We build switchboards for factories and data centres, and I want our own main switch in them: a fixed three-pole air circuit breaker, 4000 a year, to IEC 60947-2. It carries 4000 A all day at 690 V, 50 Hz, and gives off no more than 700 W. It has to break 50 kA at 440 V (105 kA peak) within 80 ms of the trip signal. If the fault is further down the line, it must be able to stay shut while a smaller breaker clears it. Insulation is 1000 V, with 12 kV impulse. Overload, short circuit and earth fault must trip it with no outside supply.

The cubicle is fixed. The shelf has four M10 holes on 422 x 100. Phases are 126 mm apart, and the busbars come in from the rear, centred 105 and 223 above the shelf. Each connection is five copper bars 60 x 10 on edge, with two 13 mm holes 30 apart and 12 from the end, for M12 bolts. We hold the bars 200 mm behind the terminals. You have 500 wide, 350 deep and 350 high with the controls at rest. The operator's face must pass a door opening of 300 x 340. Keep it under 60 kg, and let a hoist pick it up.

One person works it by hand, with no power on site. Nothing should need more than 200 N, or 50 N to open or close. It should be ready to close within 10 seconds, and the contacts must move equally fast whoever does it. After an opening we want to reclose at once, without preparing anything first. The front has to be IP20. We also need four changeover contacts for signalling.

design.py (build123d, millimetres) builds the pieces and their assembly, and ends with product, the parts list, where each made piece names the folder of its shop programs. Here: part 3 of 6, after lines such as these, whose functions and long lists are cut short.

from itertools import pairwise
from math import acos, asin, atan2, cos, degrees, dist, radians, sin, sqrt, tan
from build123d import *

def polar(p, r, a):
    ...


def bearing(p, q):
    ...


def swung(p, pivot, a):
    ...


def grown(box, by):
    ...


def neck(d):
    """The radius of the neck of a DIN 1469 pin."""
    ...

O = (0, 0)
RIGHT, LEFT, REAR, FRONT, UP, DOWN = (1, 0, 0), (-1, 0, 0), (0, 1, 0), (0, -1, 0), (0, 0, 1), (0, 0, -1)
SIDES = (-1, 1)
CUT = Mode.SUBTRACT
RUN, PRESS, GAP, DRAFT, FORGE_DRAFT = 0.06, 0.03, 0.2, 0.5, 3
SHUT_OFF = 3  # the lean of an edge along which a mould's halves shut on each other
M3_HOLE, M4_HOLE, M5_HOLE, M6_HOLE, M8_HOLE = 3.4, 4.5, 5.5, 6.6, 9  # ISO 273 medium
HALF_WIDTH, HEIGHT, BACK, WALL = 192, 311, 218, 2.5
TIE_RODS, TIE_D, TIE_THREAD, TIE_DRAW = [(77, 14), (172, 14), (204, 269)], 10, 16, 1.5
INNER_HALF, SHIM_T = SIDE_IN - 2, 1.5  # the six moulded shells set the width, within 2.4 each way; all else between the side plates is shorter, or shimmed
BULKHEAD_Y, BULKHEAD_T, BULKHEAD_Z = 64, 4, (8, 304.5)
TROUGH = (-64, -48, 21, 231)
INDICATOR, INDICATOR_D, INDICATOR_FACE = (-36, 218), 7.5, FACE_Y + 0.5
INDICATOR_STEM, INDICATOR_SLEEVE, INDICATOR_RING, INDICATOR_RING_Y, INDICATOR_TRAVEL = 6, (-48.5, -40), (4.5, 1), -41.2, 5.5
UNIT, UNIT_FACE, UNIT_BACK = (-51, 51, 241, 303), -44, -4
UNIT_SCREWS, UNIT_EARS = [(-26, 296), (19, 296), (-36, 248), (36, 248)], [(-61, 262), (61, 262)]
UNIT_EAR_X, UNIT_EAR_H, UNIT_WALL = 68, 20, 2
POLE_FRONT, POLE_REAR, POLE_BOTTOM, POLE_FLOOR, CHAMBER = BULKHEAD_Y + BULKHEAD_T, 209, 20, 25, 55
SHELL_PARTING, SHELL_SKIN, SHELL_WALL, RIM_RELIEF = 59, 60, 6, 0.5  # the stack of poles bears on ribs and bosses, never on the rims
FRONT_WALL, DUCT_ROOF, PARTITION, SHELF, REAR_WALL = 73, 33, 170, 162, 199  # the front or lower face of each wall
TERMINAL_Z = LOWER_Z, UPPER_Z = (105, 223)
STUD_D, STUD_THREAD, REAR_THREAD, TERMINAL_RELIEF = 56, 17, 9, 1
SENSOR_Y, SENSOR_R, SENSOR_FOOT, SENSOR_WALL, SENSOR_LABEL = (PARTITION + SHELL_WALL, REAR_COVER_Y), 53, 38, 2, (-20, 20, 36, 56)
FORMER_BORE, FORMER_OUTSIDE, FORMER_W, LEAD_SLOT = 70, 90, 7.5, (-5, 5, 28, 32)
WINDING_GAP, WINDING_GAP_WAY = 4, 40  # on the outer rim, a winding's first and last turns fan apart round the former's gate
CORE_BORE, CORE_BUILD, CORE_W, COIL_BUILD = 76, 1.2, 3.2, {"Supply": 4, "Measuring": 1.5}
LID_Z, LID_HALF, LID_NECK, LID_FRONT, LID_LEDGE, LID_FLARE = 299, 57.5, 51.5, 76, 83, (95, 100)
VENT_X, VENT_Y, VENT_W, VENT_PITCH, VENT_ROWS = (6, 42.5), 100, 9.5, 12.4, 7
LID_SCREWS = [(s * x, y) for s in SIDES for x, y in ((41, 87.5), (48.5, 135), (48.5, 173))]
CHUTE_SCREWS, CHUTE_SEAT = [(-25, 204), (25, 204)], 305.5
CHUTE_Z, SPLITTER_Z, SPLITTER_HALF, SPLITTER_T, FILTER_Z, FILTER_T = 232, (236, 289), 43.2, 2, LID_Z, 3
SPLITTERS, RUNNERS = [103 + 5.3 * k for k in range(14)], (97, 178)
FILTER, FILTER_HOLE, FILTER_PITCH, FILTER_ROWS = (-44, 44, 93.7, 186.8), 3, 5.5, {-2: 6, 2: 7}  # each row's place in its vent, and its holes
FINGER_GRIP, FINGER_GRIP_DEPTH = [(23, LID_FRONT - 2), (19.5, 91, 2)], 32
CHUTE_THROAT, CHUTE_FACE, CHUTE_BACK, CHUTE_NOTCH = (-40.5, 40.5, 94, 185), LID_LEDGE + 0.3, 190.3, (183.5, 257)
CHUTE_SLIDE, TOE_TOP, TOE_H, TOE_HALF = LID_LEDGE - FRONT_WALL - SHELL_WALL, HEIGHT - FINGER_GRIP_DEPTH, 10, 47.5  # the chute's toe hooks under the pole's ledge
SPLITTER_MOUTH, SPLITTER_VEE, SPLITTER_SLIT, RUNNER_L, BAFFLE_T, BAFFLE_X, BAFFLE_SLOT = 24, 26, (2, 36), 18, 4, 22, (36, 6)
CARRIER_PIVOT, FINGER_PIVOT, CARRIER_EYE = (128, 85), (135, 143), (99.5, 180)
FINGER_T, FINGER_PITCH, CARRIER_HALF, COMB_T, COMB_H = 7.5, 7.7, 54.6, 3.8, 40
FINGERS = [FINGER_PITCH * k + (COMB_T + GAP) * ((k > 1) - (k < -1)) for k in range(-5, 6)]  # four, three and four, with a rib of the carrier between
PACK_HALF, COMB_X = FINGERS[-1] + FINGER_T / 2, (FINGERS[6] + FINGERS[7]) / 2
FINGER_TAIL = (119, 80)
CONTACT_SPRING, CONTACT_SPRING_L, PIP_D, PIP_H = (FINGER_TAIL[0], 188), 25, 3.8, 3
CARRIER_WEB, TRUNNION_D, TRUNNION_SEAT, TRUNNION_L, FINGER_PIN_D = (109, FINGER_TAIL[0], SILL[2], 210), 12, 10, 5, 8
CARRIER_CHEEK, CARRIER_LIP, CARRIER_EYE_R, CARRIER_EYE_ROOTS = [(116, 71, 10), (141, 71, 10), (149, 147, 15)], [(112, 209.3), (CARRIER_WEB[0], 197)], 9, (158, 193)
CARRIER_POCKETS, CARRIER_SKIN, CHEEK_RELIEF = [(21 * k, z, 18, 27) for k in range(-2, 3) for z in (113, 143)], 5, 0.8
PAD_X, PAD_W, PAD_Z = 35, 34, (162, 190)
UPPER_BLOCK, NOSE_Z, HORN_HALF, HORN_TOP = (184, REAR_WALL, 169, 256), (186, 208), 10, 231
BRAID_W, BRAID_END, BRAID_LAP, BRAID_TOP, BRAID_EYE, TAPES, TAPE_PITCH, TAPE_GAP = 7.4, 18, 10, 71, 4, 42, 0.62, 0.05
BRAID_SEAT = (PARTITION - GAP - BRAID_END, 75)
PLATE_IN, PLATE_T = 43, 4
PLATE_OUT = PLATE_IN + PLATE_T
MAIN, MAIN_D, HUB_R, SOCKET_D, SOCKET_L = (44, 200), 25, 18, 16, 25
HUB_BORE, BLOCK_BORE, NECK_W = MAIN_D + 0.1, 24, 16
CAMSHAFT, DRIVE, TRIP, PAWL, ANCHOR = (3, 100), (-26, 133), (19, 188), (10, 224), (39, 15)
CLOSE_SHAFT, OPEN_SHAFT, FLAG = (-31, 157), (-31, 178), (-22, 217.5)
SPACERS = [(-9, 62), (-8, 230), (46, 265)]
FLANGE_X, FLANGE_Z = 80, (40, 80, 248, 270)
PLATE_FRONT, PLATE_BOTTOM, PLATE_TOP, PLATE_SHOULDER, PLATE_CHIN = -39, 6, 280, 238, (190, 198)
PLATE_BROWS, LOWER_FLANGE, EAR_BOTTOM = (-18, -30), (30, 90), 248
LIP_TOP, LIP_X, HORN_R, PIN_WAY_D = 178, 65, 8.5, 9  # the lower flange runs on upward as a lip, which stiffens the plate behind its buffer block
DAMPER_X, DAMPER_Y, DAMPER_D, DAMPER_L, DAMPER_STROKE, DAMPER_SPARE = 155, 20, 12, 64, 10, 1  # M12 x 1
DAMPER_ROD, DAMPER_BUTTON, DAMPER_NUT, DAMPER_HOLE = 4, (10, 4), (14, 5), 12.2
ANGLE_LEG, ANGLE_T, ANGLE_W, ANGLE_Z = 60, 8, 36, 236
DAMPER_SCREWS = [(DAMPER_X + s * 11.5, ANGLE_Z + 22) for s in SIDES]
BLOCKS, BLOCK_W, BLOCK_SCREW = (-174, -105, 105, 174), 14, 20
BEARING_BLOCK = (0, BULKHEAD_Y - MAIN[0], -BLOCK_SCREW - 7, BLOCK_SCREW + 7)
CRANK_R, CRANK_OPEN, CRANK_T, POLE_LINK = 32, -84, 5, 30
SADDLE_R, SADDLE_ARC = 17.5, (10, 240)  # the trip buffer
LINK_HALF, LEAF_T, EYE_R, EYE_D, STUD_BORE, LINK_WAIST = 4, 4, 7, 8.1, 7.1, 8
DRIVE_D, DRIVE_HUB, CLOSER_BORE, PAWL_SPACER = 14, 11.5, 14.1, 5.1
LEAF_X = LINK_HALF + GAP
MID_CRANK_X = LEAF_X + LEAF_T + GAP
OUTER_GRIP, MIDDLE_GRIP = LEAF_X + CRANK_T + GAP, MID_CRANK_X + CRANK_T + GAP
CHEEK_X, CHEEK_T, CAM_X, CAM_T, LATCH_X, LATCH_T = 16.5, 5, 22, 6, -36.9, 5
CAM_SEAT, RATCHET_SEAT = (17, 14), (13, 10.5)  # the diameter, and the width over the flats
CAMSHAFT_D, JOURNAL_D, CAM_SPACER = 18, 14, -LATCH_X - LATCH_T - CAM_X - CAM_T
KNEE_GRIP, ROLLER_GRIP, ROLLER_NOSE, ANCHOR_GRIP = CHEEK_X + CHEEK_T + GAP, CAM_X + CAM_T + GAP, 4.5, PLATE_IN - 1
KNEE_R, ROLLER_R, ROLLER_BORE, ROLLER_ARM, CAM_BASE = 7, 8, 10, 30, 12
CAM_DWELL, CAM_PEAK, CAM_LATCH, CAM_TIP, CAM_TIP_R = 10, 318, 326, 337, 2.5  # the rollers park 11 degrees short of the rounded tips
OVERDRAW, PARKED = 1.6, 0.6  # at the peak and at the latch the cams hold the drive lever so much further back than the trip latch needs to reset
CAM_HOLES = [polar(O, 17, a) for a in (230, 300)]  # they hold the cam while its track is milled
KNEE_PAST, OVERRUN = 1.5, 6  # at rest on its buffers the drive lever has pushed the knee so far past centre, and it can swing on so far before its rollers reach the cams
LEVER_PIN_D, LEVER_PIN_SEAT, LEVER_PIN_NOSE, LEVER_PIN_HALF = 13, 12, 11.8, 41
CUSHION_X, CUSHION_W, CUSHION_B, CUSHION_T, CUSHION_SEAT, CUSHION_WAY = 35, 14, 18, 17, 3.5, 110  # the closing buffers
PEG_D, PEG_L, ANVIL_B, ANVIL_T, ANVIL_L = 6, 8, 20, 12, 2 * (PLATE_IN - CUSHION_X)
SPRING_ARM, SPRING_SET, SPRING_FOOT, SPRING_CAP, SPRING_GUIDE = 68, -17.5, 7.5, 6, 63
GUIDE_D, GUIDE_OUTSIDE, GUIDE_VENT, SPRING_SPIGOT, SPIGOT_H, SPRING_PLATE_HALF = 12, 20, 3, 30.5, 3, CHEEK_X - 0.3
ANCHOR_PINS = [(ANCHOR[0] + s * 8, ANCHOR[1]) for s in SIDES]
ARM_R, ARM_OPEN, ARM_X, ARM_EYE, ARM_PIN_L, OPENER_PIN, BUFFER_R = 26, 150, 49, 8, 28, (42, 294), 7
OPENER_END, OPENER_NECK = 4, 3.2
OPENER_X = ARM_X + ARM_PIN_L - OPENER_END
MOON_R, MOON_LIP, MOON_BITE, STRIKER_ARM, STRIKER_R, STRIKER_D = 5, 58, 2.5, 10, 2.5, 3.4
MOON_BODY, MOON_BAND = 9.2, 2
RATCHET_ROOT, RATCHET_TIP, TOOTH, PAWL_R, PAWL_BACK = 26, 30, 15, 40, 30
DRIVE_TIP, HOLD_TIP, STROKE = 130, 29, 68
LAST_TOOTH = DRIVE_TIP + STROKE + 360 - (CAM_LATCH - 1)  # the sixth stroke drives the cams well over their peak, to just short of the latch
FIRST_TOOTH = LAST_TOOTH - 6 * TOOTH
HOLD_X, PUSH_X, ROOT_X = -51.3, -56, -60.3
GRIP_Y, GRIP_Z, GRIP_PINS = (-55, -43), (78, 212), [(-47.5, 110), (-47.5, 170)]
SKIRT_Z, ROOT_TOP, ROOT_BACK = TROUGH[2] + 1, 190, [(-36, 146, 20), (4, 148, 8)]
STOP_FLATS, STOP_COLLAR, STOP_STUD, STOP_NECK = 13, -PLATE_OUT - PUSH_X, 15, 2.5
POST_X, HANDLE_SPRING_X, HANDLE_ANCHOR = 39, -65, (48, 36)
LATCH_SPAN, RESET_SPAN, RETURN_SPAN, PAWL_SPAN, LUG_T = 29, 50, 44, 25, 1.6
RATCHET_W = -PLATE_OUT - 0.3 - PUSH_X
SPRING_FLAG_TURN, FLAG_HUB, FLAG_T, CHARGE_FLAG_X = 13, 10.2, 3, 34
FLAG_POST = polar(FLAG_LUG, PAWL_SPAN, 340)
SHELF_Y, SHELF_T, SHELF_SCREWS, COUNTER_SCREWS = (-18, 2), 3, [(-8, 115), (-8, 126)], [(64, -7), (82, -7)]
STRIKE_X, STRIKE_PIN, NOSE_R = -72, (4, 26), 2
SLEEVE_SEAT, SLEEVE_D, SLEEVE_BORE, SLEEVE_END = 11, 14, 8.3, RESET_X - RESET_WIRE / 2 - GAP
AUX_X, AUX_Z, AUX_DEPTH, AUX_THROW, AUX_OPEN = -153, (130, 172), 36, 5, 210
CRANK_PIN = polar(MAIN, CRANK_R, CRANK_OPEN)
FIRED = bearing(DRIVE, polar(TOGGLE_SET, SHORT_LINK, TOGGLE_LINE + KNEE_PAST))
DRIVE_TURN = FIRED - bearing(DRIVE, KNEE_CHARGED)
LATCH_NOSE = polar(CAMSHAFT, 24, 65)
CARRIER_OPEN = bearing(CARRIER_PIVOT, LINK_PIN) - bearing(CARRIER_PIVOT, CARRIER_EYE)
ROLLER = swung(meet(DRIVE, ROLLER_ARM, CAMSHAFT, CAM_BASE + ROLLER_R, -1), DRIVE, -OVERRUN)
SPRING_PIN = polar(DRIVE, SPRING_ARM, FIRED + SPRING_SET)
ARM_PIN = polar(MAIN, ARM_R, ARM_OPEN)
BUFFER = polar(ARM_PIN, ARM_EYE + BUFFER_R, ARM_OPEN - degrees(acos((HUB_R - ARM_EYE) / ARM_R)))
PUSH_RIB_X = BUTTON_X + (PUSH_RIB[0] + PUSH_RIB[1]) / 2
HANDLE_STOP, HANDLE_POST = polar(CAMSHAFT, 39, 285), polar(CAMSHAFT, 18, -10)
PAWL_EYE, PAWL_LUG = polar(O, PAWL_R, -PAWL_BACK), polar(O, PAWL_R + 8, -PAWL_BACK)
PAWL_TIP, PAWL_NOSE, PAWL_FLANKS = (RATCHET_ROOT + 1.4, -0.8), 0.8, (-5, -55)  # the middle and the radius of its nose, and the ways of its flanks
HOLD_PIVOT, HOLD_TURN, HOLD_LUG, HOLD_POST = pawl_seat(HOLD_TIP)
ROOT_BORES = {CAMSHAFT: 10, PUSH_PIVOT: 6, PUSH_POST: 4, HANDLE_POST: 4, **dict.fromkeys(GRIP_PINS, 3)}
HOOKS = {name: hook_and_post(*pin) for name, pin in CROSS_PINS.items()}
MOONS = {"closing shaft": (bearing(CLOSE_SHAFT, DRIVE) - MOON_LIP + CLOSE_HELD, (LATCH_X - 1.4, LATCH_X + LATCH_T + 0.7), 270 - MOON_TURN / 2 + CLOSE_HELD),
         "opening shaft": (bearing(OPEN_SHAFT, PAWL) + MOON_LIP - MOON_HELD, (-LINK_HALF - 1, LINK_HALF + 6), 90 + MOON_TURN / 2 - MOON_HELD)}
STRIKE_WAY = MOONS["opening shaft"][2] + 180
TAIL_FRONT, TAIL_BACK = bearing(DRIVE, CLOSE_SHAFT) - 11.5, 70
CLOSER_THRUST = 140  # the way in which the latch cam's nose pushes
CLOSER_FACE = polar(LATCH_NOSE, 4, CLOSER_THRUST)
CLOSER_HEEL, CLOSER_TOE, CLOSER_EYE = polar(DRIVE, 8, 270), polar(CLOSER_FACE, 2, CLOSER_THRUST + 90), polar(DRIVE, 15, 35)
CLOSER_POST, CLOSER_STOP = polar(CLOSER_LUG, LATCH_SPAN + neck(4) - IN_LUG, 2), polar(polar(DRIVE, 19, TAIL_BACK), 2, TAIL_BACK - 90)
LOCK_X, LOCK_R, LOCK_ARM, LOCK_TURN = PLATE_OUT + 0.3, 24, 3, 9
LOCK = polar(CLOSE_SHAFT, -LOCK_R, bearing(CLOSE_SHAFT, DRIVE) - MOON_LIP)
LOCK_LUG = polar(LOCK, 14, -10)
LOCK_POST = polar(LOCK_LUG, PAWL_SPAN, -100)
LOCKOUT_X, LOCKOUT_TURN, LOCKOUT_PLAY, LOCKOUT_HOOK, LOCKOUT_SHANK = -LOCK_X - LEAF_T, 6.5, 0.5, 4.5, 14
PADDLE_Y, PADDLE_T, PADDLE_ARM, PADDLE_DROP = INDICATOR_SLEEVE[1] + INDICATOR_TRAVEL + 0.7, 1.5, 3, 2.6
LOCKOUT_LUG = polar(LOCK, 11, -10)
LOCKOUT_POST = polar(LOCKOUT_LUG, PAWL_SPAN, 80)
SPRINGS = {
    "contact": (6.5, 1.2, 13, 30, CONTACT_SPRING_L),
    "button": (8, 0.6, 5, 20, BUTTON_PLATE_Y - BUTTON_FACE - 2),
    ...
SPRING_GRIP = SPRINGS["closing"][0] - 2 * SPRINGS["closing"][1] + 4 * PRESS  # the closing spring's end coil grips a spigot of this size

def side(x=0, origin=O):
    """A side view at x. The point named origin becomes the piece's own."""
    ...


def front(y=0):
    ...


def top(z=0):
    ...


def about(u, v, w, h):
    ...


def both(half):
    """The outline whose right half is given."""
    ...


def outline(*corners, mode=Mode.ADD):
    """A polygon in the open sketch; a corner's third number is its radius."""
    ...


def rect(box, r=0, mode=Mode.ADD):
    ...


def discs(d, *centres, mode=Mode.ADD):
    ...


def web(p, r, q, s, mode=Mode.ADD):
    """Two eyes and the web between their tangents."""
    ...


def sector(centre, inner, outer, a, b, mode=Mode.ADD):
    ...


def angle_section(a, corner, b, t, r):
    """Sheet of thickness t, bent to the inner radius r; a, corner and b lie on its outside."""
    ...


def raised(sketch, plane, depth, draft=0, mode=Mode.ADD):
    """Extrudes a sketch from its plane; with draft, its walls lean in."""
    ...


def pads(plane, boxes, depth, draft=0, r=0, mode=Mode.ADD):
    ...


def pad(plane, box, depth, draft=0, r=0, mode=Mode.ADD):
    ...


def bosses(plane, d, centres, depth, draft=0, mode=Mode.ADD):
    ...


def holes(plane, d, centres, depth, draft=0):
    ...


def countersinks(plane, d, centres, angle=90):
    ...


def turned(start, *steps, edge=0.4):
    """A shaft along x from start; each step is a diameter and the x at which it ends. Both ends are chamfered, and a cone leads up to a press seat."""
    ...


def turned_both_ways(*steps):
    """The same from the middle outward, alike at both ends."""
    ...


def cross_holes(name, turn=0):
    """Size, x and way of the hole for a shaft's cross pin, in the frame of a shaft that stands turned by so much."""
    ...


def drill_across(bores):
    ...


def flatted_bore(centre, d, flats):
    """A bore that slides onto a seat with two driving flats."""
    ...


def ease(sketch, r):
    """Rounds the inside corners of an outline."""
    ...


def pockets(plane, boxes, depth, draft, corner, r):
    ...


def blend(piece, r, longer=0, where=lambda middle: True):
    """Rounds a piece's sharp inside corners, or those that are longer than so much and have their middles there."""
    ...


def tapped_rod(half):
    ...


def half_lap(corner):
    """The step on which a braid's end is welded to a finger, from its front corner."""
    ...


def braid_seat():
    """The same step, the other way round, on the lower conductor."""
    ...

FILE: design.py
def make_braid():
    """A stack of woven copper tapes of 2.5 mm2, graded in length: 105 mm2, which is 54 % of its section where it flexes, and carries 3.5 A/mm2.
    Both ends are compacted, welded and stepped. It hangs from a finger's tail to the lower conductor"""
    tail, seat = [opened(corner) for corner in half_lap(FINGER_TAIL)], braid_seat()
    r = BRAID_EYE + TAPES * TAPE_PITCH
    eye = (seat[0][0] - r, BRAID_TOP)
    with BuildPart() as p:
        with BuildSketch(side()):
            for k in range(TAPES):
                sector(eye, BRAID_EYE + k * TAPE_PITCH + TAPE_GAP * (k > 0), BRAID_EYE + (k + 1) * TAPE_PITCH, 180, 360)
            outline(*tail, opened(polar(FINGER_TAIL, BRAID_END, 0)), polar(eye, BRAID_EYE, 180), polar(eye, r, 180))
            outline(*seat, BRAID_SEAT, polar(eye, BRAID_EYE, 0), polar(eye, r, 0))
        extrude(amount=BRAID_W / 2, both=True)
    return p.part


def cheek_reliefs():
    """The roots of the carrier's cheeks are rounded into its web, clear of the fingers"""
    with BuildPart() as p:
        bosses(top(-CARRIER_PIVOT[1]), 2 * CHEEK_RELIEF, [(s * (PACK_HALF + GAP - CHEEK_RELIEF), CARRIER_WEB[1] - CARRIER_PIVOT[0]) for s in SIDES], HEIGHT)
    return p.part


def make_carrier(drilled=True):
    """The insulating cage of the fingers: a web that seats their springs and keeps the arc's gas from the mechanism,
    two cheeks and two ribs that carry their pin, and the eyes for the link"""
    (web_front, web_back, low, high), (foot, head) = CARRIER_WEB, CARRIER_EYE_ROOTS
    parting = Plane((0, web_back - CARRIER_PIVOT[0], -CARRIER_PIVOT[1]), x_dir=RIGHT, z_dir=FRONT)
    cheeks = [(s * (PACK_HALF + GAP), s * CARRIER_HALF, CARRIER_CHEEK[0][1] + 1, high + 1) for s in SIDES]
    with BuildPart() as p:
        pads(parting, [(-CARRIER_HALF, CARRIER_HALF, low, high + 1), *cheeks], web_back - web_front, DRAFT)
        pads(parting, [*cheeks, *[about(s * COMB_X, FINGER_PIVOT[1], COMB_T, COMB_H) for s in SIDES]], -35, DRAFT)
        pads(parting.offset(web_back - web_front), [(s * LEAF_X, s * (MIDDLE_GRIP - 0.1), foot - 1, head + 1) for s in SIDES], 20, DRAFT)
        add(cheek_reliefs(), mode=CUT)
        with BuildSketch(side(0, CARRIER_PIVOT)):
            outline((web_front, low), *CARRIER_CHEEK, (web_back, high), *CARRIER_LIP)
            discs(2 * CARRIER_EYE_R, CARRIER_EYE)
            outline(polar(CARRIER_EYE, CARRIER_EYE_R, 115), polar(CARRIER_EYE, CARRIER_EYE_R, 225), (web_front, foot), (web_front, head))
        extrude(amount=CHAMBER, both=True, mode=Mode.INTERSECT)
        blend(p, 1, where=lambda middle: abs(middle.X) < PAD_X)
        pockets(parting.offset(CARRIER_SKIN), [about(*pocket) for pocket in CARRIER_POCKETS], web_back - web_front - CARRIER_SKIN, 2, 2, 1.5)
        bosses(parting, PIP_D, [(x, CONTACT_SPRING[1]) for x in FINGERS], -PIP_H, 3)
        if drilled:
            holes(side(-CHAMBER), TRUNNION_SEAT, [O], 2 * CHAMBER)
            holes(side(-CHAMBER, CARRIER_PIVOT), FINGER_PIN_D, [FINGER_PIVOT], 2 * CHAMBER)
            holes(side(-CHAMBER, CARRIER_PIVOT), 8, [CARRIER_EYE], 2 * CHAMBER)
    return p.part


def make_trunnion():
    """Bonded with epoxy into a cheek of the carrier up to its head, which turns in the pole's shell"""
    with BuildPart() as p:
        turned(PACK_HALF + 1, (TRUNNION_SEAT - RUN, CARRIER_HALF), (TRUNNION_D, CARRIER_HALF + TRUNNION_L))
    return p.part


def make_carrier_pad():
    """Comes to rest on the pole's front wall as the contacts open, and takes what the damper leaves"""
    low, high = [swung((CARRIER_WEB[0], z), CARRIER_PIVOT, CARRIER_OPEN) for z in PAD_Z]
    with BuildPart() as p:
        with BuildSketch(side()):
            outline(low, high, (FRONT_WALL + SHELL_WALL, high[1]), (FRONT_WALL + SHELL_WALL, low[1]))
        extrude(amount=PAD_W / 2, both=True)
    return p.part


def make_finger_pin():
    """The shells' side walls keep it in the carrier"""
    with BuildPart() as p:
        turned_both_ways((FINGER_PIN_D - RUN, CARRIER_HALF))
    return p.part


def link(length, r, t):
    with BuildPart() as p:
        with BuildSketch(side()):
            web(O, r, (length, 0), r)
            discs(EYE_D, O, (length, 0), mode=CUT)
        extrude(amount=t / 2, both=True)
    return p.part


def make_pole_link():
    return link(POLE_LINK, 8.5, 2 * LINK_HALF)


def sensor_outline(inset):
    discs(2 * (SENSOR_R - inset), (0, LOWER_Z))
    rect(grown((-SENSOR_FOOT, SENSOR_FOOT, POLE_FLOOR + GAP, LOWER_Z), -inset), 4 - inset)


def make_sensor_case():
    depth = SENSOR_Y[1] - SENSOR_Y[0] - SENSOR_WALL
    mouth = front(SENSOR_Y[0] + SENSOR_WALL)
    with BuildPart() as p:
        for inset, mode in ((0, Mode.ADD), (SENSOR_WALL, CUT)):
            with BuildSketch(mouth) as sketch:
                sensor_outline(inset)
            raised(sketch.sketch, mouth, inset - depth, DRAFT, mode)
        bosses(mouth, STUD_D + 2 * SENSOR_WALL, [(0, LOWER_Z)], 1 - depth, -DRAFT)
        blend(p, 0.8, 30)
        holes(mouth, STUD_D + 0.3, [(0, LOWER_Z)], -depth, -DRAFT)
        pad(front(SENSOR_Y[1]), grown(SENSOR_LABEL, 0.3), GAP, r=1.8, mode=CUT)
    return p.part


def make_sensor_lid():
    with BuildPart() as p:
        with BuildSketch(front(SENSOR_Y[0])):
            sensor_outline(0)
            discs(STUD_D + 0.3, (0, LOWER_Z), mode=CUT)
            rect(LEAD_SLOT, 1.5, CUT)
        extrude(amount=-SENSOR_WALL)
        with BuildSketch(front(SENSOR_Y[0] + SENSOR_WALL)):  # the lip locates it in the case
            sensor_outline(SENSOR_WALL + 0.1)
            offset(amount=-1.2, mode=CUT)
            rect(grown(LEAD_SLOT, 2), mode=CUT)
        extrude(amount=-2)
    return p.part


def make_sensor_label():
    with BuildPart() as p:
        pad(front(SENSOR_Y[1] - GAP), SENSOR_LABEL, -0.15, r=1.5)
    return p.part


def make_ring(bore, outside, length):
    with BuildPart() as p:
        with BuildSketch(Plane.XZ):
            rect((bore / 2, outside / 2, 0, length))
        revolve(axis=Axis.Z)
    return p.part


def make_spring(name):
    """A spring that pulls has a hook at each end."""
    outside, wire, coils, free, fitted = SPRINGS[name]
    r = (outside - wire) / 2
    hook = (free - (coils + 1) * wire) / 2 * (free < fitted)
    with BuildPart() as p:
        with Locations((0, 0, hook)):
            add(make_ring(outside - 2 * wire, outside, fitted - 2 * hook))
        for end in [Location(), Pos(0, 0, fitted) * Rot(0, 0, 360 * coils) * Rot(180, 0, 0)] * (free < fitted):
            with BuildLine(Plane(end * Plane.XZ.location)) as path:
                Line((r, hook + wire), (r, r))
                CenterArc((0, r), r, 0, -200)
            with BuildSketch(Plane(path.line @ 0, z_dir=path.line % 0)):
                RectangleRounded(0.9 * wire, 0.9 * wire, 0.4 * wire)
            sweep(path=path.line)
        pad(top(), about(*O, 2 * outside, 2 * outside), fitted, mode=Mode.INTERSECT)
    return p.part


def make_winding(name):
    """The supply or the measuring winding, round its former"""
    build = COIL_BUILD[name]
    with BuildPart() as p:
        with BuildSketch(Plane.XZ):
            rect(grown((FORMER_BORE / 2, FORMER_OUTSIDE / 2, 0, FORMER_W), build), build)
        revolve(axis=Axis.Z)
        add(make_ring(FORMER_BORE, FORMER_OUTSIDE, FORMER_W), mode=CUT)
        holes(side().rotated((0, 0, WINDING_GAP_WAY)).offset(FORMER_OUTSIDE / 2 - 1), WINDING_GAP, [(0, 1)], build + 2)
    return p.part


def make_supply_core():
    """A thin closed ring in a former's trough. It saturates just after each zero of the main current, so a half wave drives only a short pulse through the winding"""
    return make_ring(CORE_BORE, CORE_BORE + 2 * CORE_BUILD, CORE_W)


def make_coil_former():
    with BuildPart() as p:
        for inset, mode in ((0, Mode.ADD), (SENSOR_WALL, CUT)):
            with BuildSketch() as ring:
                discs(FORMER_OUTSIDE - 2 * inset, O)
                discs(FORMER_BORE + 2 * inset, O, mode=CUT)
            raised(ring.sketch, top(), FORMER_W - inset, 1, mode)
        blend(p, 0.8)
    return p.part


# Arc chutes

def vents():
    return [(s * VENT_X[0], s * VENT_X[1], VENT_Y + k * VENT_PITCH, VENT_Y + k * VENT_PITCH + VENT_W) for s in SIDES for k in range(VENT_ROWS)]


def finger_grip():
    with BuildSketch(top(HEIGHT)) as sketch:
        outline(*both(FINGER_GRIP))
    raised(sketch.sketch, top(HEIGHT), -FINGER_GRIP_DEPTH, 1, CUT)


def make_chute_lid():
    with BuildPart() as p:
        with BuildSketch(top(LID_Z)) as plan:
            outline(*both([(LID_NECK, LID_FRONT + GAP), *zip((LID_NECK, LID_HALF), LID_FLARE), (LID_HALF, BACK)]))
        raised(plan.sketch, top(LID_Z), HEIGHT - LID_Z, 1)
        fillet(p.edges().group_by(Axis.Z)[-1].sort_by(Axis.Y)[-1], 2)
        pad(top(FILTER_Z + FILTER_T), grown(FILTER, GAP), -5, -1, mode=CUT)
        pads(top(HEIGHT), vents(), LID_Z - HEIGHT, 1, 1.2, CUT)
        finger_grip()
        holes(top(CHUTE_SEAT), 13, CHUTE_SCREWS, 6, -12)
        holes(top(LID_Z), M6_HOLE, CHUTE_SCREWS, HEIGHT - LID_Z, -1)
        holes(top(LID_Z), 4.2, LID_SCREWS, HEIGHT - LID_Z, -1)
        countersinks(top(HEIGHT), 8, LID_SCREWS)
    return p.part


def over_toe():
    """The room over the chute's toe, which the pole's ledge takes."""
    with BuildPart() as p:
        pad(top(TOE_TOP), (-TOE_HALF, TOE_HALF, LID_FRONT, CHUTE_THROAT[2]), LID_Z - TOE_TOP, -SHUT_OFF)
        pad(top(TOE_TOP), (-CHAMBER, CHAMBER, CHUTE_FACE + GAP, CHUTE_BACK), LID_Z - TOE_TOP, DRAFT, mode=CUT)
    return p.part


def make_chute_body():
    """Lowered into the pole and slid forward, so that its toe lies under the ledge. At 2 bar in the chamber the toe holds 1.1 kN, and the lid's two screws 1 kN."""
    rim = top(LID_Z)
    with BuildPart() as p:
        with BuildSketch(rim) as plan:
            outline(*both([(LID_NECK - 0.5, CHUTE_FACE, 2), (LID_NECK - 0.5, LID_FLARE[0] + 1), (CHAMBER - 0.5, LID_FLARE[1]), (CHAMBER - 0.5, CHUTE_BACK, 2)]))
        raised(plan.sketch, rim, CHUTE_Z - LID_Z, DRAFT)
        pad(top(TOE_TOP), (-TOE_HALF, TOE_HALF, CHUTE_FACE - CHUTE_SLIDE, CHUTE_THROAT[2] - 1), -TOE_H, DRAFT, 1)
        add(over_toe(), mode=CUT)
        pad(rim, CHUTE_THROAT, CHUTE_Z - LID_Z, DRAFT, mode=CUT)
        pad(top(SPLITTER_Z[1]), grown(FILTER, GAP), 12, -DRAFT, mode=CUT)
        slots = [about(0, y, 2 * (SPLITTER_HALF + GAP), SPLITTER_T + GAP) for y in (*SPLITTERS, *RUNNERS)]
        pads(top(SPLITTER_Z[0]), slots, SPLITTER_Z[1] - SPLITTER_Z[0], -DRAFT, mode=CUT)
        pad(top(CHUTE_NOTCH[1]), (-60, 60, CHUTE_NOTCH[0], REAR_WALL), -30, -SHUT_OFF, mode=CUT)  # clears the upper conductor
        finger_grip()
        holes(rim, 3.3, LID_SCREWS, -15, DRAFT)
    return p.part


def make_splitter():
    (low, high), (slit, deep) = SPLITTER_Z, SPLITTER_SLIT
    with BuildPart() as p:
        with BuildSketch(front()):
            outline(*both([(SPLITTER_HALF, high, 1), (SPLITTER_HALF, low, 1), (SPLITTER_MOUTH, low, 2), (slit, low + SPLITTER_VEE, 2), (slit, low + deep, 1.5)]))
        extrude(amount=SPLITTER_T / 2, both=True)
    return p.part


def make_arc_runner():
    low, high = SPLITTER_Z
    corner = (-SPLITTER_T / 2, low + 7)
    with BuildPart() as p:
        with BuildSketch(front()):
            outline(*both([(SPLITTER_HALF, high, 1), (SPLITTER_HALF, low, 1), (HORN_HALF + 3, low, 1), (HORN_HALF + 3, low + 12, 1)]))
        extrude(amount=SPLITTER_T / 2, both=True)
        with BuildSketch(side()):
            angle_section(polar(corner, 6, 90), corner, polar(corner, RUNNER_L, -30), SPLITTER_T, SPLITTER_T)
        extrude(amount=HORN_HALF, both=True)
    return p.part


def make_baffle():
    """Its slots lie under the lid's webs, so that the gas turns twice"""
    slots = [about(s * BAFFLE_X, VENT_Y + (VENT_W - VENT_PITCH) / 2 + k * VENT_PITCH, *BAFFLE_SLOT) for s in SIDES for k in range(1, VENT_ROWS)]
    with BuildPart() as p:
        pad(top(SPLITTER_Z[1]), FILTER, FILTER_Z - SPLITTER_Z[1], 1, 1)
        pockets(top(SPLITTER_Z[1] + BAFFLE_T), [grown(FILTER, -2.5)], FILTER_Z - SPLITTER_Z[1], 1, 2, 1.2)
        pads(top(SPLITTER_Z[1] + BAFFLE_T), slots, -BAFFLE_T, 1, 1, CUT)
    return p.part


def filter_holes():
    return [(s * (sum(VENT_X) / 2 + FILTER_PITCH * (k - (count - 1) / 2)), VENT_Y + VENT_W / 2 + y + vent * VENT_PITCH)
            for vent in range(VENT_ROWS) for y, count in FILTER_ROWS.items() for s in SIDES for k in range(count)]


def make_filter_plate():
    with BuildPart() as p:
        with BuildSketch(top(FILTER_Z)):
            rect(FILTER, 1)
            discs(FILTER_HOLE, *filter_holes(), mode=CUT)
        extrude(amount=FILTER_T)
    return p.part

# Mechanism but for handle and flags. A lever's origin is its pivot.

def plate_bores(s):
    """The reamed holes of the left (-1) or right (1) plate, by size."""
    common = {18: [CAMSHAFT], DRIVE_D - 2: [DRIVE], 10: [TRIP], 8: [PAWL, CLOSE_SHAFT, OPENER_PIN, *ANCHOR_PINS], 6: [BUFFER, LOCK], 4: [post for x, _, post in HOOKS.values() if x * s > 0]}
    own = {4: [LOCK_POST, FLAG_POST], 6: [FLAG], 8: [OPEN_SHAFT]} if s > 0 else {4: [CLOSER_POST, CLOSER_STOP, HOLD_POST, HANDLE_ANCHOR, LOCKOUT_POST], 6: [HOLD_PIVOT], SLEEVE_SEAT: [OPEN_SHAFT]}
    return {d: common.get(d, []) + own.get(d, []) for d in common | own}


def mechanism_plate(s):
    rear, ear, brow = BULKHEAD_Y - 2 * PLATE_T, UNIT_BACK + 2 * PLATE_T, PLATE_BROWS[s > 0]
    flanges = [(*span, rear - 1, BULKHEAD_Y, FLANGE_X + 8) for span in (LOWER_FLANGE, (PLATE_SHOULDER, PLATE_TOP))] + [(LOWER_FLANGE[1], LIP_TOP, rear - 1, BULKHEAD_Y, LIP_X)]
    y0, y1, _, crown = about(*OPENER_PIN, 2 * HORN_R, 2 * HORN_R)
    horn = [(y1, PLATE_TOP, 2), (y1, crown, 8), (y0, crown, 8), (y0, PLATE_TOP, 3)]  # it carries the spring bar
    with BuildPart() as p:
        with BuildSketch(side(s * PLATE_IN)):
            outline((PLATE_FRONT, PLATE_BOTTOM, 3), (rear, PLATE_BOTTOM, 3), (rear, PLATE_TOP), *horn, (ear, PLATE_TOP), (ear, PLATE_SHOULDER, 3), (brow, PLATE_SHOULDER, 3),
                    (brow, PLATE_CHIN[1], 3), (PLATE_FRONT, PLATE_CHIN[0], 3))
            web(MAIN, MAIN_D / 2 + 1, polar(MAIN, 30, 0), MAIN_D / 2 + 1, CUT)
            discs(PIN_WAY_D, CRANK_PIN, mode=CUT)  # the crank pin goes in here
            discs(M6_HOLE, *SPACERS, mode=CUT)
            if s > 0:
                discs(4, *SHELF_SCREWS, mode=CUT)  # M4
            else:
                discs(EYE_D, HANDLE_STOP, mode=CUT)
            for d, centres in plate_bores(s).items():
                discs(d, *centres, mode=CUT)
        extrude(amount=s * PLATE_T)
        for z0, z1, start, y, end in (*flanges, (EAR_BOTTOM, PLATE_TOP, ear + 1, UNIT_BACK, UNIT_EAR_X + 1)):
            with BuildSketch(top(z0)):
                angle_section((s * PLATE_IN, start), (s * PLATE_IN, y), (s * end, y), PLATE_T, PLATE_T)
            extrude(amount=z1 - z0)
        holes(front(BULKHEAD_Y), M6_HOLE, [(s * FLANGE_X, z) for z in FLANGE_Z], PLATE_T)
        holes(front(UNIT_BACK), 4, UNIT_EARS, -PLATE_T)  # M4
    return p.part


def make_left_mechanism_plate():
    return mechanism_plate(-1)


def make_right_mechanism_plate():
    return mechanism_plate(1)


def make_shoulder_pin(d, half, seat, t):
    """Spaces two cheeks of thickness t, into which its ends are pressed."""
    with BuildPart() as p:
        turned_both_ways((d - RUN, half), (seat + PRESS, half + t))
    return p.part


def make_lever_pin():
    """Spaces the drive lever's cheeks and bears the spring roller; its ends strike the closing buffers."""
    with BuildPart() as p:
        turned_both_ways((LEVER_PIN_D - RUN, CHEEK_X), (LEVER_PIN_SEAT + PRESS, CHEEK_X + CHEEK_T), (LEVER_PIN_NOSE, LEVER_PIN_HALF))
    return p.part


def make_toggle_pin():
    return make_shoulder_pin(8, LEAF_X, 6, LEAF_T)


def make_toggle_stop():
    return make_shoulder_pin(6, LEAF_X, 5, LEAF_T)


def make_latch_pin():
    with BuildPart() as p:
        turned_both_ways((8 + PRESS, LEAF_X + LEAF_T))
    return p.part


def make_cam_roller():
    return make_ring(ROLLER_BORE, 2 * ROLLER_R, CAM_T)


def make_knee_roller():
    return make_ring(8, 2 * KNEE_R, KNEE_GRIP - GAP - MID_CRANK_X)


def make_spring_roller():
    return make_ring(LEVER_PIN_D, 2 * ROLLER_R, 2 * (CHEEK_X - GAP))


def make_cam_spacer():
    return make_ring(CAM_SEAT[0], 22, CAM_SPACER)


def make_buffer():
    return make_ring(6.7, 2 * BUFFER_R, 7)


def make_closing_buffer():
    """95 Shore A, with a seat for the lever pin, pegged and bonded to its block. The two take the 8 J left at a closing within 3.5 mm of the 4.6 to the toggle stop,
    and, with the trip buffer, the 24 J of a trip-free closing within 5.7 mm of the 7.1 to the cams."""
    with BuildPart() as p:
        with BuildSketch(side()):
            rect((-CUSHION_B / 2, CUSHION_B / 2, -CUSHION_T - CUSHION_SEAT, 0), 0.5)
            discs(LEVER_PIN_NOSE, (0, -CUSHION_T - LEVER_PIN_NOSE / 2), mode=CUT)
        extrude(amount=CUSHION_W / 2, both=True)
        bosses(top(), PEG_D - 0.1, [O], PEG_L)
    return p.part


def make_buffer_block():
    """Welded to the inside of a mechanism plate."""
    with BuildPart() as p:
        pad(top(), about(*O, ANVIL_L, ANVIL_B), ANVIL_T)
        holes(top(), PEG_D, [O], ANVIL_T)
    return p.part


def make_trip_buffer():
    """95 Shore A, sprung over the main shaft between the middle cranks and bonded. It stops the trip lever's heels at any turn of the shaft."""
    with BuildPart() as p:
        with BuildSketch(side()) as sketch:
            sector(O, MAIN_D / 2, SADDLE_R, *SADDLE_ARC)
            fillet(sketch.vertices(), 1)
        extrude(amount=LEAF_X + LEAF_T, both=True)
    return p.part


def make_damper_bracket():
    """A length of rolled angle, drawn without its root radius"""
    with BuildPart() as p:
        with BuildSketch(side()):
            rect((0, ANGLE_LEG, 0, ANGLE_T))
            rect((0, ANGLE_T, 0, ANGLE_LEG))
        extrude(amount=ANGLE_W / 2, both=True)
        holes(top(), DAMPER_HOLE, [(0, BULKHEAD_Y - DAMPER_Y)], ANGLE_T)
        holes(front(), M6_HOLE, [(x - DAMPER_X, z - ANGLE_Z) for x, z in DAMPER_SCREWS], -ANGLE_T)
    return p.part


def camshaft_seats():
    """From where to where each seat reaches, its diameter and its width over the flats."""
    return [(PUSH_X - 0.1, PUSH_X + RATCHET_W, *RATCHET_SEAT), (2 + GAP - PLATE_IN, -CAM_X, *CAM_SEAT), (CAM_X, CAM_X + CAM_T + 0.1, *CAM_SEAT)]


def make_spacer():
    return tapped_rod(PLATE_IN)


def make_arm_pin():
    """Pressed into a shaft arm; the opening spring's hook lies in its neck."""
    with BuildPart() as p:
        middle = ARM_PIN_L - OPENER_END
        turned(0, (8 + PRESS, CRANK_T + 1), (8 - RUN, middle - OPENER_NECK / 2), (2 * neck(8), middle + OPENER_NECK / 2), (8 - RUN, ARM_PIN_L))
    return p.part


def make_spring_bar():
    """Runs through both plates; an opening spring hangs in the neck at each end."""
    with BuildPart() as p:
        turned_both_ways((TIE_D, PLATE_IN - 0.1), (8 - RUN, OPENER_X - OPENER_NECK / 2), (2 * neck(8), OPENER_X + OPENER_NECK / 2), (8 - RUN, OPENER_X + OPENER_END))
    return p.part


def make_handle_stop():
    """Its nose runs in the handle's slot; a nut draws its hexagon against the plate."""
    with BuildPart() as p:
        with BuildSketch(side()):
            RegularPolygon(STOP_FLATS / 2, 6, major_radius=False)
        extrude(amount=STOP_COLLAR)
        turned(-STOP_STUD, (8, -STOP_NECK), (6.2, 1), (8, STOP_COLLAR + LEAF_T + 1), edge=0.6)  # M8
    return p.part


def make_main_shaft():
    """Its four necks are ground in line after welding; their play takes up what the bulkhead is out of flat.
    The inner shoulders of the two inner necks locate it, and its ends stay clear of the side plates."""
    inner, outer = BLOCKS[2:]
    necks = [step for x, lead_in in ((inner, BLOCK_W / 2 + GAP), (outer, NECK_W / 2)) for step in ((MAIN_D, x - lead_in), (BLOCK_BORE - GAP, x + NECK_W / 2))]
    with BuildPart() as p:
        turned_both_ways(*necks, (MAIN_D, INNER_HALF))
        for s in SIDES:
            holes(side(s * INNER_HALF), SOCKET_D, [O], -s * SOCKET_L)  # takes an interlock's lever
    return p.part


def crank(r, eye, bore):
    with BuildPart() as p:
        with BuildSketch(side()):
            web(O, HUB_R, (r, 0), eye)
            discs(HUB_BORE, O, mode=CUT)
            discs(bore, (r, 0), mode=CUT)
        extrude(amount=CRANK_T / 2, both=True)
    return p.part


def make_pole_crank():
    return crank(CRANK_R, 9, EYE_D)


def make_spring_arm():
    return crank(ARM_R, ARM_EYE, 8)


def make_switch_cam():
    with BuildPart() as p:
        with BuildSketch(side()):
            web(O, HUB_R, (AUX_THROW, 0), HUB_R)
            discs(HUB_BORE, O, mode=CUT)
        extrude(amount=CRANK_T / 2, both=True)
    return p.part


def make_bearing_half():
    with BuildPart() as p:
        with BuildSketch(side()):
            rect(BEARING_BLOCK, 1)
            discs(BLOCK_BORE, O, mode=CUT)
        extrude(amount=BLOCK_W / 2, both=True)
        holes(front(), M6_HOLE, [(0, s * BLOCK_SCREW) for s in SIDES], -BEARING_BLOCK[1])
    return p.part


def make_clip_pin(grip, right=0, left=0):
    """8 across, grooved for a DIN 6799 clip at grip from its middle, each way; an end may be longer by so much."""
    d = 8 - RUN
    with BuildPart() as p:
        turned(-grip - 2.2 - left, (d, -grip - 0.75), (6, -grip), (d, grip), (6, grip + 0.75), (d, grip + 2.2 + right))
    return p.part


def make_anchor_pin():
    """Its clips lie inside the mechanism's plates."""
    return make_clip_pin(ANCHOR_GRIP, PLATE_T - 1, PLATE_T - 1)


def make_stud(length):
    with BuildPart() as p:
        turned(-PLATE_T, (6 + PRESS, 0), (7 - RUN, length), (10, length + 1.5))
    return p.part


def make_camshaft():
    ratchet, left, right = camshaft_seats()
    journal, seat = JOURNAL_D - RUN, CAM_SEAT[0] - RUN
    with BuildPart() as p:
        turned(ROOT_X - 3.2, (10 - RUN, ROOT_X - 1.25), (8, ROOT_X - GAP), (10 - RUN, ratchet[0]), (RATCHET_SEAT[0] - RUN, ratchet[1]), (journal, left[0]),
               (seat, left[1]), (CAMSHAFT_D, right[0]), (seat, right[1]), (journal, PLATE_OUT + 1))
        for x0, x1, d, flats in camshaft_seats():
            for s in SIDES:
                pad(top(s * flats / 2), (x0, x1, -d, d), s * d, mode=CUT)
    return p.part


def drive_lever_turn(cam):
    """How far the cam has drawn the drive lever back from its buffers; the rise eases off as the spring stiffens."""
    if cam > CAM_PEAK:
        return DRIVE_TURN + PARKED + (OVERDRAW - PARKED) * (CAM_LATCH - cam) / (CAM_LATCH - CAM_PEAK)
    t = max(cam - CAM_DWELL, 0) / (CAM_PEAK - CAM_DWELL)
    return (DRIVE_TURN + OVERDRAW + OVERRUN) * t * (1.45 - 0.45 * t) - OVERRUN


def cam_point(cam):
    before, centre, after = [swung(swung(ROLLER, DRIVE, -drive_lever_turn(a)), CAMSHAFT, -a) for a in (cam - 0.1, cam, cam + 0.1)]
    return polar(centre, ROLLER_R, bearing(before, after) - 90)


def make_charging_cam():
    rise = [cam_point(CAM_DWELL + (CAM_PEAK - CAM_DWELL) * k / 24) for k in range(25)]
    tip = cam_point(CAM_TIP)
    foot = polar(CAMSHAFT, CAM_BASE, bearing(CAMSHAFT, tip))
    with BuildPart() as p:
        with BuildSketch(side(0, CAMSHAFT)) as sketch:
            with BuildLine():
                Spline(*rise)
                ThreePointArc(rise[-1], cam_point((CAM_PEAK + CAM_TIP) / 2), tip)
                Line(tip, foot)
                ThreePointArc(foot, cam_point(0), rise[0])
            make_face()
            ease(sketch, 4.5)
            fillet(sketch.vertices().sort_by_distance((*tip, 0))[0], CAM_TIP_R)
            flatted_bore(CAMSHAFT, *CAM_SEAT)
        extrude(amount=CAM_T / 2, both=True)
        holes(side(-CAM_T / 2), M5_HOLE, CAM_HOLES, CAM_T)
    return p.part


def make_latch_cam():
    throat = polar(polar(LATCH_NOSE, 4, 160), 11.5, 250)
    crown, root, out = [swung(q, CAMSHAFT, -CAM_LATCH) for q in (polar(throat, 22, 70), throat, polar(throat, 14, 180))]
    with BuildPart() as p:
        with BuildSketch(side(0, CAMSHAFT)):
            web(CAMSHAFT, 12, swung(LATCH_NOSE, CAMSHAFT, -CAM_LATCH), 4)
            outline(crown, (*root, 4), out, mode=CUT)  # clears the closing pawl's toe
            flatted_bore(CAMSHAFT, *CAM_SEAT)
        extrude(amount=LATCH_T)
    return p.part


def make_ratchet():
    """Two rows of teeth. The handle's row lacks five, so that it runs free once the spring is charged."""
    with BuildPart() as p:
        with BuildSketch(side()):
            outline(*[corner for a in range(FIRST_TOOTH, FIRST_TOOTH + 360, TOOTH) for corner in ((*polar(O, RATCHET_ROOT, a), 0.5), polar(O, RATCHET_TIP, a))])
            flatted_bore(O, *RATCHET_SEAT)
        extrude(amount=RATCHET_W)
        with BuildSketch(side()):
            sector(O, RATCHET_ROOT - GAP, RATCHET_TIP + 1, FIRST_TOOTH + TOOTH - 1, LAST_TOOTH)
        extrude(amount=RATCHET_W / 2, mode=CUT)
    return p.part


def spring_lug(plane, pivot, r, eye):
    """A lug on a pawl, thin enough for a spring's hook."""
    with BuildSketch(plane) as sketch:
        web(pivot, r, eye, 3)
        discs(2, eye, mode=CUT)
    extrude(sketch.sketch, LUG_T / 2, both=True)


def make_ratchet_pawl():
    face, belly = PAWL_FLANKS
    apex = polar(PAWL_TIP, -PAWL_NOSE / sin(radians(face - belly) / 2), (face + belly) / 2)
    with BuildPart() as p:
        with BuildSketch(side(0, PAWL_EYE)) as sketch:
            outline((*apex, PAWL_NOSE), (*polar(apex, 8, face), 2), (38.5, -9, 5), polar(PAWL_EYE, 5, 10), polar(PAWL_EYE, 5, 130), (*polar(apex, 11, belly), 2))
            discs(12, PAWL_EYE)
            ease(sketch, 1.5)
        extrude(amount=LEAF_T)
        spring_lug(side(LEAF_T / 2, PAWL_EYE), PAWL_EYE, 4.5, PAWL_LUG)
        holes(side(), STUD_BORE, [O], LEAF_T)
    return p.part


def make_handle_root():
    slot_r, slot_end = dist(CAMSHAFT, HANDLE_STOP), bearing(CAMSHAFT, HANDLE_STOP) % 360
    with BuildPart() as p:
        with BuildSketch(side(0, CAMSHAFT)) as sketch:
            outline((GRIP_Y[0] + 3, GRIP_Z[0] + 6, 2), (GRIP_Y[0] + 3, ROOT_TOP, 2), (GRIP_Y[1] - 1, ROOT_TOP, 2), *ROOT_BACK,
                    polar(CAMSHAFT, 14, 10), polar(CAMSHAFT, 14, -60), (-38, GRIP_Z[0] + 6))
            sector(CAMSHAFT, 0, slot_r + 9, slot_end - STROKE - 22, slot_end + 13)
            web(CAMSHAFT, 15, HANDLE_POST, 7)
            ease(sketch, 2)
            SlotArc(Edge.make_three_point_arc(*[swung(HANDLE_STOP, CAMSHAFT, -a) for a in (0.3, STROKE / 2, STROKE - 0.3)]), 8.4, mode=CUT)
            for centre, d in ROOT_BORES.items():
                discs(d, centre, mode=CUT)
        extrude(amount=LEAF_T)
    return p.part


def make_handle_grip(drilled=True):
    (y0, y1), (z0, z1) = GRIP_Y, GRIP_Z
    x0, x1 = TROUGH[0] + 0.6, TROUGH[1] - 0.6
    back = Plane((0, y1 - CAMSHAFT[0], -CAMSHAFT[1]), x_dir=RIGHT, z_dir=FRONT)
    with BuildPart() as p:
        pad(back, (x0, x1, z0, z1), y1 - y0, 1, 2)
        fillet(p.faces().sort_by(Axis.Y)[0].edges(), 1.5)
        pad(back.offset(WALL), (x0 + 0.2, x1 - 0.2, SKIRT_Z, z0 + 2.5), 3)  # the skirt shuts the slot
        pads(back, [(*slot, z0 + 3, z1 - 3) for slot in ((ROOT_X - 0.1, ROOT_X + LEAF_T + 0.1), (ROOT_X + LEAF_T + WALL, x1 - WALL))], y1 - y0 - 3, DRAFT, mode=CUT)
        if drilled:
            holes(side(x0, CAMSHAFT), 3, GRIP_PINS, x1 - x0)
    return p.part


def make_drive_cheek():
    edge = [polar(polar(DRIVE, r, FIRED), KNEE_R, FIRED - 90) for r in (5, 74)]
    with BuildPart() as p:
        with BuildSketch(side(0, DRIVE)) as sketch:
            web(DRIVE, DRIVE_HUB - 1, ROLLER, 7.5)
            web(DRIVE, DRIVE_HUB, SPRING_PIN, 5.5)  # drawn back, it clears the camshaft
            discs(LEVER_PIN_SEAT + 10, SPRING_PIN)
            outline(edge[0], (*edge[1], 2), polar(SPRING_PIN, 10, FIRED), SPRING_PIN)
            outline(polar(DRIVE, 14, FIRED + 60), polar(edge[0], 28, FIRED), polar(edge[1], 10, FIRED), polar(edge[1], 30, FIRED + 90), mode=CUT)  # the knee's track
            ease(sketch, 4)
            discs(DRIVE_D, DRIVE, mode=CUT)
            discs(8, ROLLER, mode=CUT)
            discs(LEVER_PIN_SEAT, SPRING_PIN, mode=CUT)
        extrude(amount=CHEEK_T / 2, both=True)
    return p.part


def make_drive_spindle():
    with BuildPart() as p:
        turned_both_ways((DRIVE_D + 2, CHEEK_X), (DRIVE_D + PRESS, CHEEK_X + CHEEK_T), (DRIVE_D - RUN, PLATE_IN - GAP), (DRIVE_D - 2 - RUN, PLATE_OUT))
    return p.part


def make_pawl_spacer():
    return make_ring(DRIVE_D, DRIVE_D + 4, PAWL_SPACER)


def spring_plate():
    """The outline of both seats of the closing spring."""
    discs(SPRINGS["closing"][0], O)
    Rectangle(2 * SPRING_PLATE_HALF, 50, mode=Mode.INTERSECT)


def make_guide_tube():
    with BuildPart() as p:
        with BuildSketch(top(SPRING_FOOT)):
            spring_plate()
        extrude(amount=-SPRING_FOOT - 8)
        bosses(top(SPRING_FOOT), SPRING_SPIGOT, [O], SPIGOT_H)
        bosses(top(SPRING_FOOT), GUIDE_OUTSIDE, [O], SPRING_GUIDE)
        holes(top(SPRING_FOOT), GUIDE_D, [O], SPRING_GUIDE)
        countersinks(top(SPRING_FOOT + SPRING_GUIDE), GUIDE_D + 1, [O])
        holes(top(SPRING_FOOT), GUIDE_VENT, [O], -20)
        holes(side(-20, ANCHOR), EYE_D, ANCHOR_PINS, 40)
    return p.part


def make_guide_rod():
    """Its cap runs between the drive lever's cheeks and bears on their roller."""
    with BuildPart() as p:
        with BuildSketch():
            spring_plate()
        extrude(amount=SPRING_CAP)
        bosses(top(), SPRING_GRIP, [O], -SPIGOT_H)
        bosses(top(), GUIDE_D - 2 * RUN, [O], -SPRING_GUIDE)
        chamfer(p.edges().sort_by(Axis.Z)[0], 1)
    return p.part


def make_closing_pawl():
    """Drawn latched. Its end face leans, so that the latch cam lifts it as soon as the half-moon lets its tail go."""
    with BuildPart() as p:
        with BuildSketch(side(0, DRIVE)) as sketch:
            discs(21, DRIVE)
            outline(CLOSER_HEEL, CLOSER_TOE, (*polar(CLOSER_FACE, 6, CLOSER_THRUST - 90), 1), polar(DRIVE, 6, 70))
            sector(DRIVE, 0, dist(DRIVE, CLOSE_SHAFT) - MOON_BITE, TAIL_BACK, TAIL_FRONT)
            ease(sketch, 1.5)
        extrude(amount=LATCH_T)
        spring_lug(side(LATCH_T / 2, DRIVE), DRIVE, 6, CLOSER_EYE)
        holes(side(), CLOSER_BORE, [O], LATCH_T)
    return p.part


def striker(name):
    """The ball-ended arm by which a button turns a half-moon shaft."""
    facing, _, lean = MOONS[name]
    with Locations(Pos(PUSH_RIB_X, 0, 0) * Rot(lean - facing, 0, 0) * Pos(0, 0, STRIKER_ARM)):
        Cylinder(STRIKER_D / 2, STRIKER_ARM, align=(Align.CENTER, Align.CENTER, Align.MAX))
        Sphere(STRIKER_R)


def half_moon_shaft(name):
    """Half of its band is milled away where the pawl's tail passes. The flat faces up."""
    facing, (x0, x1), _ = MOONS[name]
    journal, shoulder = 8 - RUN, PLATE_IN - GAP
    with BuildPart() as p:
        turned(-PLATE_OUT, (journal, -shoulder), (MOON_BODY, x0 - MOON_BAND), (2 * MOON_R, x1 + MOON_BAND), (MOON_BODY, shoulder), (journal, PLATE_OUT))
        striker(name)
        pad(top(), (x0, x1, -2 * MOON_R, 2 * MOON_R), 2 * MOON_R, mode=CUT)
        drill_across(cross_holes(name, facing - 90))
    return p.part


def make_closing_shaft():
    """Each end has a flat: the right one for the closing lock, the left one, facing the other way, for the lock-out."""
    with BuildPart() as p:
        add(half_moon_shaft("closing shaft"))
        turned(PLATE_IN, (8 - RUN, LOCK_X + LEAF_T))
        turned(LOCKOUT_X, (8 - RUN, -PLATE_IN))
        for s in SIDES:
            pad(top(), (s * PLATE_OUT, s * (LOCK_X + LEAF_T), -MOON_R, MOON_R), -s * MOON_R, mode=CUT)
    return p.part


def make_closing_lock():
    """Drawn lifted. It keeps the spring from being fired while the contacts are closed."""
    edge = bearing(LOCK, CLOSE_SHAFT) + degrees(atan2(4, LOCK_R)) + LOCK_TURN
    arm = bearing(LOCK, ARM_PIN) + degrees(asin((ARM_EYE + LOCK_ARM) / dist(LOCK, ARM_PIN)))
    with BuildPart() as p:
        with BuildSketch(side(0, LOCK)) as sketch:
            discs(14, LOCK)
            web(LOCK, LOCK_ARM, polar(LOCK, 54, arm), LOCK_ARM)
            sector(LOCK, 0, LOCK_R - 0.3, edge - LOCK_TURN + 1.5, edge + 18)
            sector(LOCK, 0, LOCK_R + 4, edge, edge + 18)
            ease(sketch, 0.3)
        extrude(amount=LEAF_T)
        spring_lug(side(LEAF_T / 2, LOCK), LOCK, 4.5, LOCK_LUG)
        holes(side(), STUD_BORE, [O], LEAF_T)
    return p.part


def make_lockout_lever():
    """Drawn lifted, with its forked paddle on the fault indicator's clip. After a trip it bars closing until the indicator is pressed back."""
    (x, z), face, back, fork = INDICATOR, side(LOCKOUT_X, LOCK), PADDLE_Y + PADDLE_T, INDICATOR_STEM / 2 + 0.5
    line, inner, under, over = bearing(LOCK, CLOSE_SHAFT), LOCK_R + LOCKOUT_PLAY, z - 7, z + 9
    tip = line - degrees(asin(4.3 / LOCK_R))
    throat = tip - LOCKOUT_TURN
    with BuildPart() as p:
        with BuildSketch(face) as sketch:
            discs(14, LOCK)
            outline(LOCK, (*polar(LOCK, inner + LOCKOUT_HOOK, throat - LOCKOUT_SHANK), 7), polar(LOCK, inner + LOCKOUT_HOOK, tip), polar(LOCK, inner, tip), polar(LOCK, inner + 1, throat),
                    polar(LOCK, LOCK_R - 5, throat), polar(LOCK, 6, line + 50))
            outline(polar(LOCK, 5, 30), (back, under), (back, z), (PADDLE_Y, z), (back - PADDLE_ARM, under - 5, 3), polar(LOCK, 4.5, 210))  # the arm passes under the trip slider
            ease(sketch, 0.8)
        extrude(amount=LEAF_T)
        spring_lug(face.offset(LUG_T / 2), LOCK, 4.5, LOCKOUT_LUG)
        bosses(face, 12, [LOCK], LEAF_T - FLAG_HUB, 1)
        pad(face, (PADDLE_Y - 0.1, back + 0.1, under, over), x + 2 - LOCKOUT_X, DRAFT)
        with BuildSketch(Plane((0, back - LOCK[0], -LOCK[1]), x_dir=RIGHT, z_dir=FRONT)):
            outline((x - fork, z - fork, 3), (x + 9, z - fork - GAP), (x + 9, z + fork + PADDLE_DROP + GAP), (x - fork, z + fork + PADDLE_DROP, 3))
        extrude(amount=PADDLE_ARM, both=True, mode=CUT)
        for depth in (LEAF_T, LEAF_T - FLAG_HUB):
            holes(face, STUD_BORE, [LOCK], depth, -DRAFT)
    return p.part


def make_opening_shaft():
    """Its left end reaches out to the trip actuator, and bears the striker pin."""
    with BuildPart() as p:
        add(half_moon_shaft("opening shaft"))
        turned(STRIKE_X - STRIKE_PIN[0], (8 - RUN, -PLATE_IN))
        drill_across([(STRIKE_PIN[0], STRIKE_X, STRIKE_WAY - MOONS["opening shaft"][0] + 90)])
    return p.part
